**Hand-over note: keyed drill chuck with arbor, for a dealer in workshop machines**

The customer sells drill presses and small lathes of 250 to 750 W, running up to 3,000 rpm. He wants a keyed drill chuck on an arbor as a standard accessory, 5,000 a year. Users are repair shops and schools, who change drills many times a day.

What it must do:
- Hold any round shank from 1 to 16 mm, with no parts to exchange.
- Hold a 16 mm shank against 12 N·m after tightening with one hand, at most 200 N, without the spindle being held.
- Carry 2.5 kN of feed, and not work loose in running.
- Run-out at most 0.10 mm on a gripped test bar.

What it must fit:
- Spindle: Morse taper 2 without tang (DIN 228 A), 17.780 mm at the gauge line, narrowing 0.04995 mm per mm, 64 mm deep, with an M10 drawbar.
- The customer also stocks arbors with a JT6 nose, 17.17 to 15.85 mm over 25.4 mm. The chuck must go on those too, and come off again undamaged.
- The machine guard leaves room for 65 mm diameter.
- Table height is short: at most 120 mm from the spindle's gauge line to the foremost point of the chuck at any setting.
- At most 1.2 kg with arbor and key, since it is often fitted overhead with one hand.

Chips and cutting oil fall on it all day, and it lies in damp workshops. A repair shop must be able to renew the worn gripping parts.

The maker is a medium-sized machine-accessory firm with sheet-metal work, presses, machining, grinding and heat treatment in house. Foundries, forges, moulders, platers, sintering firms and the usual bearing and fastener dealers are within reach.

## Design

Positions are in mm behind the nose face unless stated otherwise.

**1. What the brief loads**
- A hand of 200 N at 95 mm puts 19 N·m on the key.
- The grip needs 7.5 mm of radial travel. Feed adds 2.5 kN towards the spindle.
- Three limits squeeze the layout: 65 mm diameter, 120 mm reach and 1.2 kg.

**2. One grip for every shank**
- Collets that each close by 1 mm would need about fifteen pieces, and the brief allows no exchange.
- I take three jaws in slanted bores, driven along them by one threaded ring. They close as they come forward.

**3. How far the jaws lean: 15°**
- 7.5 mm of radial travel takes 7.5/tan 15° = 28 mm along the axis. At 10° it takes 42.5 mm, which pushes the reach from 108 to about 123 mm.
- At 20° the wedge grips about 16% less, with friction at 0.15. Grip is already the tight target.

**4. Arbor socket between the jaws**
- Behind the jaws' tails, the socket and its undercut would put the mouth at 101.5 mm and the reach at 127 mm.
- So the socket sits in a 24 mm waist that the jaws pass outside. The body is 83 mm long.
- A solid 49 mm body there, with the bores carried through, would add almost 0.2 kg and use up nearly all the margin on mass.

**5. Jaws that reach both ends of the range**
- Each jaw is an 11 mm rod (10.96 mm as ground), 58 mm long along the chuck's axis.
- Opening stops when the tails meet the rear flange at 71.5 mm: the lands then stand 16.4 mm apart. Closing stops when the bevels meet, at 0.6 mm.
- On a 1 mm drill, 7.6 mm of teeth remain in the nut and 5.9 mm of the round back in its bore.
- The 17 mm tool bore is 36 mm deep, because the lands end at 35.4 mm when they hold a 16 mm shank.

**6. A thread that holds its setting**
- The conical thread has 2.5 mm pitch. At 16 mm radius its lead angle is atan(2.5/(2π × 16)) = 1.4°, against a friction angle of 5.7° at 0.10.
- A 5 mm pitch would halve the turns, but leave only 1.5 pitches engaged on a 1 mm drill instead of three.
- The jaws' teeth start a third of a pitch apart, so all three tips stand level.

**7. Getting the nut into its groove**
- The nut's bore is 31 mm at its narrow end. The nose ahead of it is 40.3 mm and the shoulder behind it 49 mm, so a whole ring cannot pass.
- A removable shoulder would put another joint in the thrust path. I split the nut and let the sleeve clamp the halves.
- The sleeve is 0.09 mm tight on 50 mm, which gives about 35 N/mm² for rings of 57, 50 and 36 mm. Over 7.2 mm, at friction 0.12, that carries 35 × 0.12 × π/2 × 50² × 7.2 ≈ 119 N·m. The drive is sized for 51.

**8. Thrust on a plain shoulder**
- A ball race would ease tightening. The jaws pass through it, however, and their teeth reach 23 mm from the axis within its 14 mm height. The next stock size is 50 × 70 mm, over the 65 mm limit.
- The plain shoulder keeps an unbroken ring from 22 to 24.5 mm radius, about 370 mm². Tightening and feed together give (8.7 + 2.5) kN/370 = 30 N/mm².

**9. Tightening without holding the spindle**
- The key's pilot bears in the body while its 12 teeth turn 32 on the sleeve: 19 × 32/12 = 50.7 N·m, and I size the drive for 51. The same hand on a spanner would give 19 N·m, and the spindle would need holding.
- Three 8 mm key holes lie between the jaw bores.
- At mid face, 24 mm from the axis, a tooth carries 51/0.024 = 2.1 kN. Tooth bending is estimated at 570 to 790 N/mm², still to be tested. Hardened 42CrMo4 yields at 900 or more.
- The handle's 7 mm rod bends where it leaves the key, 89 mm from the hand: 200 × 89/33.7 = 530 N/mm². That is too much for ordinary heat-treated C45, so the handle is 42CrMo4 as well.

**10. How much grip that buys**
- Allow a fifth lost in the mesh: 40.5 N·m reaches the nut.
- With friction 0.15 the thrust is 40.5/(0.017 × 0.20 + 0.0225 × 0.15) = 6.0 kN. With 0.10 it is 8.7 kN.
- Each jaw takes a third. With the shank's own friction at 0.15 in both cases, it presses with that third/(tan(15° + friction angle) + 0.15) = 3.4 to 5.5 kN. On a 16 mm shank, 3 × force × 0.15 × 8 mm holds 12 to 20 N·m.
- That is why the handle is 105 mm long on the hand's side. With the hand at 60 mm, poor grease would leave only 12 × 60/95 = 8 N·m.

**11. Nose diameter: 40.3 mm**
- The jaw bores' outer edges reach 19.3 mm radius where the groove begins. A nose under 38.5 mm would break open there. This one leaves 0.9 mm.

**12. Running true**
- The bores are honed to 0.04 mm play.
- The three lands are ground as one 8 mm bore in the assembled chuck, so errors of bores, thread and socket do not add up at the tool at that opening. Other diameters still have to be checked.

**Making 5,000 sets a year**
- Body, 16MnCr5: turned from bar. The jaw bores are cut in solid metal before tool bore and groove, so the drill breaks only into the other jaw bores, within 9 mm of the nose face. Case hardened, nickel-plated and baked, then fits ground and jaw bores honed through the nickel. The socket ends in an undercut for the wheel.
- Jaws, 42CrMo4: cut from ground rod, teeth milled, hardened, ground. The tooth gaps are open at both sides.
- Nut halves, 42CrMo4: two half blanks closed and turned, threaded, hardened and ground as one ring. They stay paired.
- Sleeve, 42CrMo4: turned from tube, with the stepped bore cut from the rear; teeth and flutes milled, hardened, ground outside, nickel-plated and baked, then fits ground.
- Arbor, C45: turned, tapped, cones induction hardened and ground between centres.
- Key, 42CrMo4: turned, pinion milled, cross hole reamed, pilot and pinion hardened, blackened.
- Key handle, 42CrMo4: cropped from soft drawn 7 mm rod; pad and pinch struck in one blow, seat knurled, hardened and tempered, blackened.
- Bought parts: none, only bar, tube, rod and plate.

**Putting it together**
1. Clean and grease the pieces.
2. Slide jaws 1, 2 and 3 into their bores from the nose and set the tips level.
3. Lay a pair of nut halves into the groove from the sides, chamfer towards the nose.
4. Press the sleeve on over the nose until its shoulder meets the nut. Do not press on the jaws.
5. On a JT6 master arbor, tighten the jaws at 8 mm on a spider between their bevels. Grind lands and tips, flush, oil and check run-out.
6. Wipe the socket dry and seat the dry arbor with the jaws drawn in.
7. Press the handle into the key and try it in each hole.

**Check against the brief**
- Shanks 1 to 16 mm: met, 0.6 to 16.4 mm.
- 12 N·m on 16 mm at 200 N: to be tested, with an oily shank too. The estimate is 12 to 20 N·m, so poor grease leaves nothing to spare. Oil on the shank, at friction 0.10, brings it down to 9 to 15 N·m, a miss with poor grease. A grease or coating that keeps thread, shoulder and jaw bores near 0.10 has to be found before release. The handle's swing must be tried on the customer's machines: it reaches 35 mm past the gauge line, 46 mm from the spindle's axis. Where the head stands in its way, the key has to be re-set within the turn.
- Spindle not held: met only if the last push on the handle runs along the spindle. A push across it acts 49 mm from the spindle's axis and turns it with almost 10 N·m. So a leaflet in the box tells the user to re-set the key for the last push, handle across the spindle, on the side where tightening pushes towards the spindle and cannot draw the quill down; its 12 teeth leave at most 15°, or 2.5 N·m, to be tested.
- Feed 2.5 kN: met only with the shank set against the floor of the tool bore. By friction alone the jaws hold 3 × 0.15 × 3.4 to 5.5 kN = 1.5 to 2.5 kN, so a shank set short of the floor can slide back. The buyer must say whether the floor may be the rule for shanks over 6 mm. Thinner ones enter the drift's hole, but friction holds their feed of at most 2.5 × 6/16 = 0.9 kN. The shoulder sees at most 30 N/mm².
- No loosening: lead angle 1.4°; running at 3,000 rpm to be tested.
- Drills changed many times a day: not shown. Each full tightening loads the key's teeth afresh, so their fatigue has to be worked out, and the wear of teeth, thread and shoulder tested.
- Run-out 0.10 mm: to be tested on each chuck.
- MT2, M10 and JT6: met, drawn to the standard sizes.
- Removal from the arbor: a drift passes the open jaws and a 6 mm hole in the web, and bears on the rim of the arbor's 4.25 mm centre. Whether chuck and arbor stay undamaged is to be tested.
- Diameter 65 mm: met, 57 mm.
- Reach 120 mm: met, 108 mm with the jaws shut.
- Mass 1.2 kg: met, about 1.0 kg.
- Renewing parts: met only for a repair shop with a press. The sleeve presses off and jaws and nut change as a set. Lands ground in place would call for a grinder too, so spare sets come ready ground in a master body. Their run-out in another body is to be tested.
- Chips and damp: partly met. Sleeve and flange close the outside to 0.1 mm gaps, but the nose is open around the jaws. Bare steel would rust outside, so body and sleeve are nickel-plated, and baked straight after, lest hydrogen crack the hardened steel. The jaws, the arbor and the sleeve's teeth, where the nickel wears off, still need oil. The jaws are to be tested in chips.

Trade-offs I accept:
- On the smallest drills only 5.9 mm of each jaw's back is supported.
- The shoulder is 1.5 mm thin outside each jaw bore at its rear edge.
Not accepted: nothing ejects a forgotten key, and a started spindle throws it. A spring plunger in the pilot must push it out when let go. Its seat, its spring, a stroke that clears the 8 mm pilot and the pilot's remaining strength under 2.1 kN from the teeth have to be worked out.

**Open points**
- The ejector and the nickel plating are not in the model yet.
- Ejector, the grease or coating, the fatigue of the key's teeth, the buyer's answer and the tests named above hold up release.

design.py (build123d, millimetres) builds the pieces and their assembly, and ends with product, the parts list, where each made piece names the folder of its shop programs. Its other words: bodies: what moves as one, the first standing still; joins: how the copies of a body hold; joints: a tree, each at 0 in the pose drawn; holds_by: the pair that keeps a setting, or hand, or load; stops: copies that meet at the end of a range; couples: gears, screws, belts and cables; order: each copy with the way it comes from, and how far; show: about six seconds of the product at work; stands: false if it is held, hung or bolted down; mounted: what a wall, door or bench holds; comes_out: pulls right out; yearly: how many are made in a year; spec: the ratings, loads, sizes and flows of such a product; turn: leaves its place by turning.

FILE: design.py
"""Keyed three-jaw drill chuck, 1 to 16 mm, with a JT6 socket, on an MT2 arbor.

Body, nut, sleeve and arbor share one frame: z runs along the axis, from the nose face to the rear.
"""
from math import atan, cos, degrees, pi, radians, sin, tan

from build123d import *


def slope(angle):
    return tan(radians(angle))


# Fits
SLIDE_PLAY = 0.04  # jaws in their bores
END_PLAY = 0.1  # nut in its groove
TURN_PLAY = 0.2  # sleeve on nose and flange
PILOT_PLAY = 0.1  # key in its hole
NUT_TIGHT = 0.09  # sleeve on the nut
TAPER_TIGHT = 0.015  # arbor driven home
HANDLE_TIGHT = 0.08  # the knurled seat in the key
HANDLE_PLAY = 0.1  # the rod passes the cross hole freely
EDGE = 0.5  # broken edges

# Sleeve
SLEEVE_D, SLEEVE_FRONT, SLEEVE_REAR = 57, 29, 73.5
SLEEVE_BORE = 40.5
BAND_D, BAND_END, BAND_CHAMFER = 55, 35.7, 1.5  # the relieved band that carries the teeth
TEETH, TIP_ANGLE, TIP_CHAMFER = 32, 10, 0.8
ROOT_Z, ROOT_ANGLE = 30.8, 23  # floor of a gap, at the bore
GAP_WIDTH, GAP_FLANK, GAP_FILLET = 1.7, 20, 0.4
FLUTES, FLUTE_WIDTH, FLUTE_DEPTH = 18, 2.7, 0.4
SEAT_D, SKIRT_BORE, SEAT_LEAD = 50, 53, 30

# Body
JAWS = 3
NOSE_D = SLEEVE_BORE - TURN_PLAY
NOSE_CHAMFER, NOSE_ANGLE = 6, 30
TOOL_BORE = 17
TOOL_DEPTH, KNOCK_OUT = 36, 6  # a drift through the web drives the arbor out
JAW_BORE, JAW_OFFSET = 11, 4.2  # offset: from the axis, at the nose face
LEAN = 15
KEY_HOLE, KEY_SINK, KEY_Z = 8, 10, 22
KEY_DEPTH = 8
GROOVE_D, GROOVE_FRONT, GROOVE_REAR, GROOVE_FILLET = 29, 35, 45, 0.8
THRUST_D, THRUST_REAR, WAIST_D = 49, 49, 24
FLANGE_D, FLANGE_FRONT = SKIRT_BORE - TURN_PLAY, 71.5
BOSS_D, BOSS_Z, BODY_LENGTH = 25, 80, 83
SOCKET_DEPTH, SOCKET_PILOT = 27, 15
UNDERCUT_D, UNDERCUT_WIDTH = 16.5, 3  # lets the grinding wheel run out of the socket
DRILL_POINT = 118

# Jaws
JAW_D = JAW_BORE - SLIDE_PLAY
JAW_LENGTH, SHANK_LENGTH = 58, 21.2  # overall and of the plain round back, along the chuck's axis
LAND_WIDTH, LAND_OFFSET = 1, 0.4  # offset: outward from the rod's axis, at the tip
TRUE_D = 8  # the three lands are ground as one bore in the assembled chuck, at this opening
BEVEL = 180 / JAWS
CREST = 3  # crests of the teeth, outward from the rod's axis
RELIEF_DEPTH, RELIEF_FILLET = 2.2, 1.25  # between the round back and the first whole tooth
TAIL_DROP = 0.6  # the tail's corner is cut back to clear the sleeve
TIP_Z = 0.5  # the jaws as they are set

# Conical right-hand thread of nut and jaws
PITCH, FLANK = 2.5, 30
JAW_GAP_DEPTH, JAW_GAP_RADIUS, FIRST_GAP = 1.8, 16, 24
THREAD_ENGAGED, THREAD_PLAY, THREAD_ROOT, THREAD_CUT = 1.2, 0.3, 0.3, 2.1
THREAD_Z = 33.5  # where the nut's groove crosses +x, in step with the teeth of jaw 1 as set
NUT_D = SEAT_D + NUT_TIGHT
NUT_FRONT, NUT_REAR = GROOVE_FRONT + END_PLAY / 2, GROOVE_REAR - END_PLAY / 2
NUT_CHAMFER = 30  # meets the sleeve's shoulder

# Arbor: Jacobs taper JT6 and Morse taper MT2 without tang (DIN 228 A)
JT6_LARGE, JT6_SMALL, JT6_LENGTH = 17.17, 15.85, 25.4
MT2_GAUGE, MT2_TAPER, MT2_IN, MT2_OUT = 17.78, 0.04995, 64, 5
TAIL_D, TAIL_LENGTH = 14, 5
NECK_D, NECK_LENGTH = 15.5, 4
CENTRE_D, CENTRE_ANGLE, CENTRE_PILOT, CENTRE_DEPTH = 4.25, 60, 2, 4  # DIN 332 A
DRAW_THREAD, DRAW_CORE, DRAW_DEPTH, DRAW_DRILLED, DRAW_SINK = 10, 8.5, 24, 30, 11  # M10 for a drawbar

# Key: z runs outward from the pinion's front face
PILOT_D, PILOT_LENGTH, PILOT_FILLET = KEY_HOLE - PILOT_PLAY, 8, 0.8
PINION_TEETH, PINION_SMALL, PINION_LARGE, PINION_LENGTH = 12, 17, 22.5, 6.5
# A gap at toe, middle and heel: z, radius of its root, radius at which its flanks begin to curve, width there.
# The flanks are conjugate to the sleeve's flat ones, and crowned so that they bear in mid face
PINION_GAP = [(0, 5.9, 6.85, 1.6), (3.75, 6.8, 8.15, 2.1), (7.5, 7.6, 9.6, 2.9)]
PINION_FLANK, PINION_SWEEP = 2, 70  # a flank's radius and arc
SHROUD, KEY_SHANK, KEY_LENGTH, KEY_FILLET = 4.5, 12, 37, 1.5
CROSS_HOLE, CROSS_Z = 7.1, 29

# Key handle: z runs from the key's axis towards the thumb pad
HANDLE_D, HANDLE_LONG, HANDLE_SHORT = CROSS_HOLE - HANDLE_PLAY, 105, 33  # the hand pushes 95 mm from the key's axis
KNURL_D, KNURL_START = CROSS_HOLE + HANDLE_TIGHT, -5  # straight knurl inside the key, drawn plain
PINCH_END, PINCH_WIDTH, PINCH_THICK = 13, 9, 4.6
PAD_START, PAD_LENGTH, PAD_WIDTH, PAD_THICK, PAD_EDGE = 18, 18, 14.5, 3, 1.2
CHEQUER_LINES, CHEQUER_PITCH, CHEQUER_DEPTH = 11, 1.2, 0.25

ROLL, SLEEVE_TURN = 10, 120

# Worked out
NUT_CHAMFER_END = NUT_FRONT + (SEAT_D - SLEEVE_BORE) / 2 * slope(NUT_CHAMFER)
WAIST_FRONT = THRUST_REAR + (THRUST_D - WAIST_D) / 2 * slope(LEAN)
JAW_BORE_DEPTH = WAIST_FRONT / cos(radians(LEAN)) + JAW_BORE / 2
JT6_TAPER = (JT6_LARGE - JT6_SMALL) / JT6_LENGTH
SOCKET_FLOOR = BODY_LENGTH - SOCKET_DEPTH
ARBOR_FRONT = BODY_LENGTH - JT6_LENGTH
MT2_START = BODY_LENGTH + NECK_LENGTH
GAUGE_Z = MT2_START + MT2_OUT
ARBOR_END = GAUGE_Z + MT2_IN
CREST_OFFSET = CREST / cos(radians(LEAN))
THREAD_HEIGHT = PITCH * (1 - (slope(LEAN) * slope(FLANK)) ** 2) / 2 / slope(FLANK)  # of the sharp vee
LEAD_ANGLE = degrees(atan(PITCH / (2 * pi * JAW_GAP_RADIUS)))
CREST_RADIUS = JAW_GAP_RADIUS + JAW_GAP_DEPTH
LAND_APEX = LAND_OFFSET - LAND_WIDTH / 2 / slope(BEVEL)  # where the bevels would meet
OPEN_TIP_Z = FLANGE_FRONT - JAW_LENGTH  # the tails meet the flange: 16.4 mm
SHUT_TIP_Z = -(JAW_OFFSET + LAND_APEX) / slope(LEAN)  # the bevels meet: 0.6 mm


def jaw_axis_r(z):
    return JAW_OFFSET + z * slope(LEAN)


def nut_bore_r(z):
    return jaw_axis_r(z) + CREST_OFFSET - THREAD_ENGAGED


def nut_root_r(z):
    return jaw_axis_r(z) + CREST_OFFSET - JAW_GAP_DEPTH + THREAD_HEIGHT + THREAD_PLAY - THREAD_ROOT / 2 / slope(FLANK)


def jt6_r(z):
    return (JT6_LARGE - (BODY_LENGTH - z) * JT6_TAPER) / 2


def mt2_r(z):
    return (MT2_GAUGE - (z - GAUGE_Z) * MT2_TAPER) / 2


def drilled(d, depth):
    """Half section of a drilled hole, with the drill's point."""
    return [(0, 0), (d / 2, 0), (d / 2, depth), (0, depth + d / 2 / slope(DRILL_POINT / 2))]


def turned(outline, mode=Mode.ADD):
    """Revolves an (r, z) outline about z."""
    return revolve(Plane.XZ * Face(Wire.make_polygon(outline)), Axis.Z, mode=mode)


BODY_OUTLINE = [
    (NOSE_D / 2 - NOSE_CHAMFER * slope(NOSE_ANGLE), 0), (NOSE_D / 2, NOSE_CHAMFER), (NOSE_D / 2, GROOVE_FRONT),
    (GROOVE_D / 2, GROOVE_FRONT), (GROOVE_D / 2, GROOVE_REAR), (THRUST_D / 2, GROOVE_REAR), (THRUST_D / 2, THRUST_REAR),
    (WAIST_D / 2, WAIST_FRONT), (WAIST_D / 2, FLANGE_FRONT), (FLANGE_D / 2, FLANGE_FRONT), (FLANGE_D / 2, SLEEVE_REAR),
    (BOSS_D / 2, BOSS_Z), (BOSS_D / 2, BODY_LENGTH - EDGE), (BOSS_D / 2 - EDGE, BODY_LENGTH)]
SOCKET_OUTLINE = [(jt6_r(BODY_LENGTH), BODY_LENGTH), (jt6_r(SOCKET_FLOOR), SOCKET_FLOOR)]


def make_body():
    with BuildPart() as body:
        turned([(0, 0), *BODY_OUTLINE, (0, BODY_LENGTH)])
        fillet(body.edges().filter_by(GeomType.CIRCLE).filter_by(lambda edge: round(2 * edge.radius, 1) in (GROOVE_D, WAIST_D)), GROOVE_FILLET)
        turned(drilled(TOOL_BORE, TOOL_DEPTH), Mode.SUBTRACT)
        Hole(KNOCK_OUT / 2)
        # JT6 socket, with an undercut at its floor
        turned([(0, BODY_LENGTH), *SOCKET_OUTLINE, (0, SOCKET_FLOOR)], Mode.SUBTRACT)
        turned([(r, BODY_LENGTH - z) for r, z in drilled(SOCKET_PILOT, SOCKET_DEPTH + UNDERCUT_WIDTH)], Mode.SUBTRACT)
        with Locations((0, 0, SOCKET_FLOOR - UNDERCUT_WIDTH / 2)):
            Cylinder(UNDERCUT_D / 2, UNDERCUT_WIDTH, mode=Mode.SUBTRACT)
        with PolarLocations(JAW_OFFSET, JAWS), Locations(Rot(0, LEAN, 0)), Locations((0, 0, -JAW_BORE / 2)):
            Cylinder(JAW_BORE / 2, JAW_BORE_DEPTH + JAW_BORE / 2, align=(Align.CENTER, Align.CENTER, Align.MIN), mode=Mode.SUBTRACT)
        with PolarLocations(NOSE_D / 2, JAWS, start_angle=180 / JAWS), Locations(Location((0, 0, KEY_Z), (0, 90, 0))):
            CounterSinkHole(KEY_HOLE / 2, KEY_SINK / 2, KEY_DEPTH, counter_sink_angle=90)
            with Locations((0, 0, -KEY_DEPTH)):
                Cone(0, KEY_HOLE / 2, KEY_HOLE / 2 / slope(DRILL_POINT / 2), align=(Align.CENTER, Align.CENTER, Align.MAX), mode=Mode.SUBTRACT)
    return body.part


def jaw_gaps(number):
    """Root of each gap of jaw 1, 2 or 3: (outward, along the chuck's axis) from the tip. Each jaw starts a third of a pitch later."""
    first = FIRST_GAP + (number - 1) * PITCH / JAWS
    places = [first + k * PITCH for k in range(round((JAW_LENGTH - first) / PITCH) + 1)]
    return [(z * slope(LEAN) + CREST_OFFSET - JAW_GAP_DEPTH, z) for z in places]


def relief_floor(z):
    return z * slope(LEAN) + CREST_OFFSET - RELIEF_DEPTH


TAIL_TOP = JAW_LENGTH * slope(LEAN) + CREST_OFFSET - TAIL_DROP
JAW_FRAME = Plane.XY.rotated((0, -LEAN, 0))  # its normal is the chuck's axis


def arched(section, x):
    """Sweeps a section in XZ across a jaw, on the arc of the nut's thread; x is the section's floor."""
    axis = Axis((x - JAW_GAP_RADIUS, 0, 0), (0, 0, 1))
    return revolve(section.rotate(axis, -30), axis, 60)


def make_jaw(number):
    """z is the rod's axis and x points outward; the origin lies in the tip's face."""
    gaps, height = jaw_gaps(number), JAW_D / 2
    first, reach = gaps[0][1], JAW_LENGTH / cos(radians(LEAN)) + JAW_D
    with BuildSketch(Plane.XZ) as vee:
        Polygon((0, 0), (CREST, -CREST * slope(FLANK)), (CREST, CREST * slope(FLANK)), align=None)
    with BuildSketch(Plane.XZ) as step:
        Polygon(*[(relief_floor(z) + up, z) for z, up in ((first, 0), (SHANK_LENGTH, 0), (SHANK_LENGTH, height), (first, height))], align=None)
        fillet(step.vertices().sort_by(Axis.X)[:2], RELIEF_FILLET)
    gap, relief = Rot(LEAD_ANGLE, 0, 0) * arched(vee.sketch, 0), arched(step.sketch, relief_floor(SHANK_LENGTH))
    with BuildPart() as jaw:
        Cylinder(JAW_D / 2, 2 * reach)
        # tip and tail stand square to the chuck's axis, land and bevels parallel to it
        with BuildSketch(JAW_FRAME):
            flare = LAND_APEX + JAW_D / slope(BEVEL)
            Polygon((LAND_APEX, 0), (flare, -JAW_D), (TAIL_TOP, -JAW_D), (TAIL_TOP, JAW_D), (flare, JAW_D), align=None)
            with Locations((LAND_OFFSET - TRUE_D / 2, 0)):
                Circle(TRUE_D / 2, mode=Mode.SUBTRACT)
        extrude(amount=JAW_LENGTH, mode=Mode.INTERSECT)
        with BuildSketch(Plane.XY.offset(FIRST_GAP)), Locations((CREST - CREST_RADIUS, 0)):
            Circle(CREST_RADIUS + height)
            Circle(CREST_RADIUS, mode=Mode.SUBTRACT)
        extrude(amount=reach, mode=Mode.SUBTRACT)
        with Locations(JAW_FRAME):
            add(relief, mode=Mode.SUBTRACT)
            with Locations(*[(x, 0, z) for x, z in gaps]):
                add(gap, mode=Mode.SUBTRACT)
    return jaw.part


def make_jaw_1():
    return make_jaw(1)


def make_jaw_2():
    return make_jaw(2)


def make_jaw_3():
    return make_jaw(3)


NUT_OUTLINE = [(nut_bore_r(NUT_FRONT), NUT_FRONT), (SLEEVE_BORE / 2, NUT_FRONT), (NUT_D / 2, NUT_CHAMFER_END),
               (NUT_D / 2, NUT_REAR), (nut_bore_r(NUT_REAR), NUT_REAR)]


def make_nut_half(angle):
    """The half of the threaded ring whose middle lies at this angle."""
    flare = THREAD_ROOT / 2 + THREAD_CUT * slope(FLANK)
    start = angle - 120
    with BuildPart() as nut:
        turned(NUT_OUTLINE)
        split(bisect_by=Plane.YZ.rotated((0, 0, angle)))
        for turn in range(int((NUT_REAR - THREAD_Z) / PITCH) + 2):
            z = THREAD_Z + (turn + start / 360) * PITCH
            with BuildLine() as path:
                Helix(PITCH / cos(radians(LEAN)), PITCH * 2 / 3, nut_root_r(z), center=(0, 0, z), cone_angle=LEAN)
            with BuildSketch(Plane.XZ) as vee, Locations((nut_root_r(z), z)):
                Polygon((0, -THREAD_ROOT / 2), (0, THREAD_ROOT / 2), (-THREAD_CUT, flare), (-THREAD_CUT, -flare), align=None)
            sweep(Rot(0, 0, start) * vee.sketch, Rot(0, 0, start) * path.edge(), is_frenet=True, mode=Mode.SUBTRACT)
    return nut.part


def make_nut_half_a():
    return make_nut_half(0)


def make_nut_half_b():
    return make_nut_half(180)


TIP_END = SLEEVE_FRONT + ((BAND_D - SLEEVE_BORE) / 2 - TIP_CHAMFER) * slope(TIP_ANGLE)
SLEEVE_OUTSIDE = [
    (SLEEVE_BORE / 2, SLEEVE_FRONT), (BAND_D / 2 - TIP_CHAMFER, TIP_END), (BAND_D / 2, TIP_END + TIP_CHAMFER), (BAND_D / 2, BAND_END),
    (SLEEVE_D / 2, BAND_END + BAND_CHAMFER), (SLEEVE_D / 2, SLEEVE_REAR - EDGE), (SLEEVE_D / 2 - EDGE, SLEEVE_REAR)]
SLEEVE_INSIDE = [
    (SKIRT_BORE / 2, SLEEVE_REAR), (SKIRT_BORE / 2, GROOVE_REAR + (SKIRT_BORE - SEAT_D) / 2 / slope(SEAT_LEAD)),
    (SEAT_D / 2, GROOVE_REAR), (SEAT_D / 2, NUT_CHAMFER_END), (SLEEVE_BORE / 2, NUT_FRONT)]


def make_sleeve():
    root = Plane((SLEEVE_BORE / 2, 0, ROOT_Z), x_dir=(0, -1, 0), z_dir=(cos(radians(ROOT_ANGLE)), 0, sin(radians(ROOT_ANGLE))))
    with BuildPart() as gap:
        with BuildSketch(root) as section:
            height = BAND_END - SLEEVE_FRONT
            flare = GAP_WIDTH / 2 + height * slope(GAP_FLANK)
            Polygon((-GAP_WIDTH / 2, 0), (GAP_WIDTH / 2, 0), (flare, height), (-flare, height), align=None)
            fillet(section.vertices().group_by(Axis.Y)[0], GAP_FILLET)
        extrude(amount=(SLEEVE_D - SLEEVE_BORE) / 2, both=True)
    with BuildPart() as sleeve:
        turned(SLEEVE_OUTSIDE + SLEEVE_INSIDE)
        with PolarLocations(0, TEETH):
            add(gap.part, mode=Mode.SUBTRACT)
        with BuildSketch(), PolarLocations(SLEEVE_D / 2, FLUTES):
            Rectangle(2 * FLUTE_DEPTH, FLUTE_WIDTH)
        extrude(amount=SLEEVE_REAR, mode=Mode.SUBTRACT)
    return sleeve.part


JT6_CONE = [(jt6_r(z) + TAPER_TIGHT / 2, z) for z in (ARBOR_FRONT + EDGE, BODY_LENGTH + EDGE)]
MT2_CONE = [(mt2_r(z), z) for z in (MT2_START, ARBOR_END - TAIL_LENGTH)]
ARBOR_OUTLINE = [
    (JT6_CONE[0][0] - EDGE, ARBOR_FRONT), *JT6_CONE, (NECK_D / 2, BODY_LENGTH + EDGE), (NECK_D / 2, MT2_START), *MT2_CONE,
    (TAIL_D / 2, ARBOR_END - TAIL_LENGTH), (TAIL_D / 2, ARBOR_END - EDGE), (TAIL_D / 2 - EDGE, ARBOR_END)]


def make_arbor():
    with BuildPart() as arbor:
        turned([(0, ARBOR_FRONT), *ARBOR_OUTLINE, (0, ARBOR_END)])
        turned([(r, ARBOR_END - z) for r, z in drilled(DRAW_CORE, DRAW_DRILLED)], Mode.SUBTRACT)
        turned([(0, ARBOR_FRONT), (CENTRE_D / 2, ARBOR_FRONT), (0, ARBOR_FRONT + CENTRE_D / 2 / slope(CENTRE_ANGLE / 2))], Mode.SUBTRACT)
        turned([(r, ARBOR_FRONT + z) for r, z in drilled(CENTRE_PILOT, CENTRE_DEPTH)], Mode.SUBTRACT)
        with Locations((0, 0, ARBOR_END)):
            CounterSinkHole(DRAW_THREAD / 2, DRAW_SINK / 2, DRAW_DEPTH, counter_sink_angle=CENTRE_ANGLE)
    return arbor.part


SHROUD_END = PINION_LENGTH + SHROUD
KEY_OUTLINE = [
    (PILOT_D / 2 - EDGE, -PILOT_LENGTH), (PILOT_D / 2, EDGE - PILOT_LENGTH), (PILOT_D / 2, 0), (PINION_SMALL / 2, 0),
    (PINION_LARGE / 2, PINION_LENGTH), (PINION_LARGE / 2, SHROUD_END - EDGE), (PINION_LARGE / 2 - EDGE, SHROUD_END),
    (KEY_SHANK / 2, SHROUD_END), (KEY_SHANK / 2, KEY_LENGTH - EDGE), (KEY_SHANK / 2 - EDGE, KEY_LENGTH)]


def pinion_gap(z, root, base, width):
    """Section of the gap on +x: a round root, parallel walls, curved flanks."""
    with BuildSketch(Plane.XY.offset(z)) as section:
        with BuildLine():
            wall = Line((root + width / 2, width / 2), (base, width / 2))
            flank = JernArc(wall @ 1, wall % 1, PINION_FLANK, PINION_SWEEP)
            mouth = Line(flank @ 1, (PINION_LARGE, (flank @ 1).Y))
            mirror(about=Plane.XZ)
            Line(mouth @ 1, (PINION_LARGE, -(mouth @ 1).Y))
            ThreePointArc(wall @ 0, (root, 0), (root + width / 2, -width / 2))
        make_face()
    return section.sketch


def make_key():
    sections = [pinion_gap(*row) for row in PINION_GAP]
    with BuildPart() as gap:
        loft(sections)
        half = split(sections[-1], Plane.ZX, mode=Mode.PRIVATE)
        revolve(half, Axis((0, 0, PINION_GAP[-1][0]), (1, 0, 0)), 180)  # the gap runs out in the shroud
    with BuildPart() as key:
        turned([(0, -PILOT_LENGTH), *KEY_OUTLINE, (0, KEY_LENGTH)])
        for z, radius in ((0, PILOT_FILLET), (SHROUD_END, KEY_FILLET)):
            fillet(key.edges().filter_by(GeomType.CIRCLE).filter_by_position(Axis.Z, z, z).sort_by(SortBy.RADIUS)[0], radius)
        with PolarLocations(0, PINION_TEETH, start_angle=180 / PINION_TEETH):
            add(gap.part, mode=Mode.SUBTRACT)
        with Locations(Plane.YZ.shift_origin((0, 0, CROSS_Z))):
            Hole(CROSS_HOLE / 2)
    return key.part


ROD_OUTLINE = [
    (0, -HANDLE_LONG), (HANDLE_D / 2 - EDGE, EDGE - HANDLE_LONG), (HANDLE_D / 2, 2 * EDGE - HANDLE_LONG),
    (HANDLE_D / 2, KNURL_START - EDGE), (KNURL_D / 2, KNURL_START), (KNURL_D / 2, KEY_SHANK / 2)]


def make_key_handle():
    """A rod with a knurled seat, a pinch that stops it in the key, and a chequered thumb pad."""
    r, pinch, pad = HANDLE_D / 2, KEY_SHANK / 2, HANDLE_SHORT - PAD_LENGTH / 2
    with BuildPart() as handle:
        with BuildSketch(Plane.XZ):
            with BuildLine():
                Polyline((r, PINCH_END + 1), (r, PAD_START + 1), (0, PAD_START + 1), *ROD_OUTLINE)
                ThreePointArc(ROD_OUTLINE[-1], (PINCH_WIDTH / 2, (pinch + PINCH_END + 1) / 2), (r, PINCH_END + 1))
            make_face()
        revolve(axis=Axis.Z)
        with BuildSketch(Plane.YZ):
            Polygon((PINCH_WIDTH / 2, pinch - 2), (PINCH_THICK / 2, pinch + 1), (PINCH_THICK / 2, PINCH_END - 1), (PINCH_WIDTH / 2, PINCH_END + 1),
                    (PAD_THICK / 2, PAD_START), (PAD_THICK / 2, HANDLE_SHORT), (PAD_WIDTH, HANDLE_SHORT), (PAD_WIDTH, pinch - 2), align=None)
            mirror(about=Plane.YZ)
        extrude(amount=PAD_WIDTH, both=True, mode=Mode.SUBTRACT)
        with BuildPart() as thumb:
            with BuildSketch(Plane.XZ), Locations((0, pad)):
                Ellipse(PAD_WIDTH / 2, PAD_LENGTH / 2)
            extrude(amount=PAD_THICK / 2, both=True)
            fillet(thumb.edges().filter_by(GeomType.ELLIPSE), PAD_EDGE)
        groove = CHEQUER_DEPTH * 2 ** 0.5
        for side in (-1, 1):
            with Locations(Plane.XZ.offset(side * PAD_THICK / 2)), Locations((0, pad + 1)):
                with GridLocations(0, CHEQUER_PITCH, 1, CHEQUER_LINES):
                    Box(PAD_WIDTH + 1, groove, groove, rotation=(45, 0, 0), mode=Mode.SUBTRACT)
                with GridLocations(CHEQUER_PITCH, 0, CHEQUER_LINES, 1), Locations((0, 1)):
                    Box(groove, PAD_LENGTH - 3, groove, rotation=(0, 45, 0), mode=Mode.SUBTRACT)
    return handle.part


AXIS_HEIGHT = (SLEEVE_D ** 2 - FLUTE_WIDTH ** 2) ** 0.5 / 2
CHUCK = Plane((0, 0, AXIS_HEIGHT), x_dir=(0, -cos(radians(ROLL)), sin(radians(ROLL))), z_dir=(1, 0, 0)).location
JAW_PLACES = [CHUCK * Rot(0, 0, k * 360 / JAWS) * Pos(jaw_axis_r(TIP_Z), 0, TIP_Z) * Rot(0, LEAN, 0) for k in range(JAWS)]
KEY_RATIO = -PINION_TEETH / TEETH
KEY_TURN = (SLEEVE_TURN - 180) % (360 / TEETH) / KEY_RATIO
KEY_PLACE = CHUCK * Rot(0, 0, 180) * Pos(SLEEVE_BORE / 2, 0, KEY_Z) * Rot(0, 90, 0) * Rot(0, 0, KEY_TURN)

if __name__ == "__main__":
    assembly = Compound(children=[
        CHUCK * make_body(),  # Body-1
        JAW_PLACES[0] * make_jaw_1(),  # Jaw 1-1
        JAW_PLACES[1] * make_jaw_2(),  # Jaw 2-1
        JAW_PLACES[2] * make_jaw_3(),  # Jaw 3-1
        CHUCK * make_nut_half_a(),  # Nut half A-1
        CHUCK * make_nut_half_b(),  # Nut half B-1
        CHUCK * Rot(0, 0, SLEEVE_TURN) * make_sleeve(),  # Sleeve-1
        CHUCK * make_arbor(),  # Arbor-1
        KEY_PLACE * make_key(),  # Key-1
        KEY_PLACE * Pos(0, 0, CROSS_Z) * Rot(0, 90, 0) * make_key_handle(),  # Key handle-1
    ])


def way(place):
    return list(Plane(place).z_dir)


JAW_RATIO = -PITCH / 360 / cos(radians(LEAN))  # mm along its bore for a degree of the sleeve
OPEN_TURN, SHUT_TURN = [(TIP_Z - z) / PITCH * 360 for z in (OPEN_TIP_Z, SHUT_TIP_Z)]
KEY_OUT = PILOT_LENGTH + 4

product = {
    "name": "Keyed drill chuck 1-16 mm, JT6, with MT2 arbor",
    "yearly": 5000,
    "pieces": {
        "Body": {"folder": "body", "material": "case-hardening steel 16MnCr5", "finish": "steel"},
        **{f"Jaw {n}": {"folder": f"jaw_{n}", "material": "alloy steel 42CrMo4", "finish": "steel"} for n in (1, 2, 3)},
        "Nut half A": {"folder": "nut_half_a", "material": "alloy steel 42CrMo4", "finish": "steel"},
        "Nut half B": {"folder": "nut_half_b", "material": "alloy steel 42CrMo4", "finish": "steel"},
        "Sleeve": {"folder": "sleeve", "material": "alloy steel 42CrMo4", "finish": "steel"},
        "Arbor": {"folder": "arbor", "material": "steel C45", "finish": "steel"},
        "Key": {"folder": "key", "material": "alloy steel 42CrMo4", "finish": "blackened steel"},
        "Key handle": {"folder": "key_handle", "material": "alloy steel 42CrMo4", "finish": "blackened steel"},
    },
    "bodies": {
        "body": ["Body-1", "Arbor-1"],
        "sleeve": ["Sleeve-1", "Nut half A-1", "Nut half B-1"],
        **{f"jaw {n}": [f"Jaw {n}-1"] for n in (1, 2, 3)},
        "key": ["Key-1", "Key handle-1"],
    },
    "joins": [
        ["Arbor-1", "Body-1", "press"],  # a self-holding taper, which wedges part again
        ["Sleeve-1", "Nut half A-1", "press"], ["Sleeve-1", "Nut half B-1", "press"],  # one fit over both halves
        ["Key handle-1", "Key-1", "press"],
    ],
    "joints": [
        {"name": "key", "type": "turn-slide", "on": "body", "moves": "key", "at": list(KEY_PLACE.position), "axis": way(KEY_PLACE),
         "range": {"slide": [0, KEY_OUT], "turn": [SHUT_TURN / KEY_RATIO, OPEN_TURN / KEY_RATIO]},
         "comes_out": True, "holds_by": "hand"},
        # the thread locks itself, at a lead angle under 1.5 degrees, and so holds sleeve and jaws as they are set
        {"name": "sleeve", "type": "hinge", "on": "body", "moves": "sleeve", "at": [0, 0, AXIS_HEIGHT], "axis": [1, 0, 0], "range": [OPEN_TURN, SHUT_TURN]},
        *[{"name": f"jaw {n}", "type": "slide", "on": "body", "moves": f"jaw {n}", "at": list(place.position), "axis": way(place),
           "range": [SHUT_TURN * JAW_RATIO, OPEN_TURN * JAW_RATIO]} for n, place in enumerate(JAW_PLACES, 1)],
    ],
    "couples": [
        {"follows": "sleeve", "drive": "key.turn", "ratio": KEY_RATIO, "between": ["Sleeve-1", "Key-1"]},
        # each jaw runs on both halves of the nut in turn; the half that it stands on is named
        *[{"follows": f"jaw {n}", "drive": "sleeve", "ratio": JAW_RATIO, "between": [f"Jaw {n}-1", f"Nut half {half}-1"]} for n, half in enumerate("ABB", 1)],
    ],
    "stops": [{"joint": f"jaw {n}", "at": turn * JAW_RATIO, "between": [f"Jaw {n}-1", other]}
              for n in (1, 2, 3) for turn, other in ((OPEN_TURN, "Body-1"), (SHUT_TURN, f"Jaw {n % JAWS + 1}-1"))],
    "order": [
        {"put": ["Body-1"]},
        *[{"put": [f"Jaw {n}-1"], "from": [-v for v in way(place)], "travel": 70} for n, place in enumerate(JAW_PLACES, 1)],
        {"put": ["Nut half A-1"], "from": list(Plane(CHUCK).x_dir), "travel": 35},
        {"put": ["Nut half B-1"], "from": list(-Plane(CHUCK).x_dir), "travel": 35},
        {"put": ["Sleeve-1"], "from": [-1, 0, 0], "travel": 80},
        {"put": ["Arbor-1"], "from": [1, 0, 0], "travel": 30},
        {"group": "key", "steps": [{"put": ["Key-1"]}, {"put": ["Key handle-1"], "from": list(Plane(KEY_PLACE).x_dir), "travel": 120}]},
        {"put": ["@key"], "from": way(KEY_PLACE), "travel": 20},
    ],
    "show": [{"move": {"key.turn": SHUT_TURN / KEY_RATIO}, "seconds": 5}, {"move": {"key.slide": KEY_OUT}, "seconds": 1}],
    "stands": False,
    "mounted": ["Arbor-1"],
    "spec": {
        "size": [None, None, SLEEVE_D], "grams": 1005,
        "mates": [["Arbor-1", "MT2 shank"], ["Arbor-1", "JT6 arbor"], ["Body-1", "JT6 chuck"], ["Arbor-1", f"M{DRAW_THREAD}"]],
        "work": [{"drive": "key.turn", "by": "hand", "out": "jaw 1", "travel": 29, "newtons": 2000}],
        # a hand's full 200 N on the key's handle, and the feed of a 16 mm drill
        "loads": [{"joint": "key.turn", "newton_metres": 19}, {"joint": "sleeve", "newton_metres": 51},
                  {"on": "Body-1", "newtons": 2500, "way": [1, 0, 0]}],
    },
}
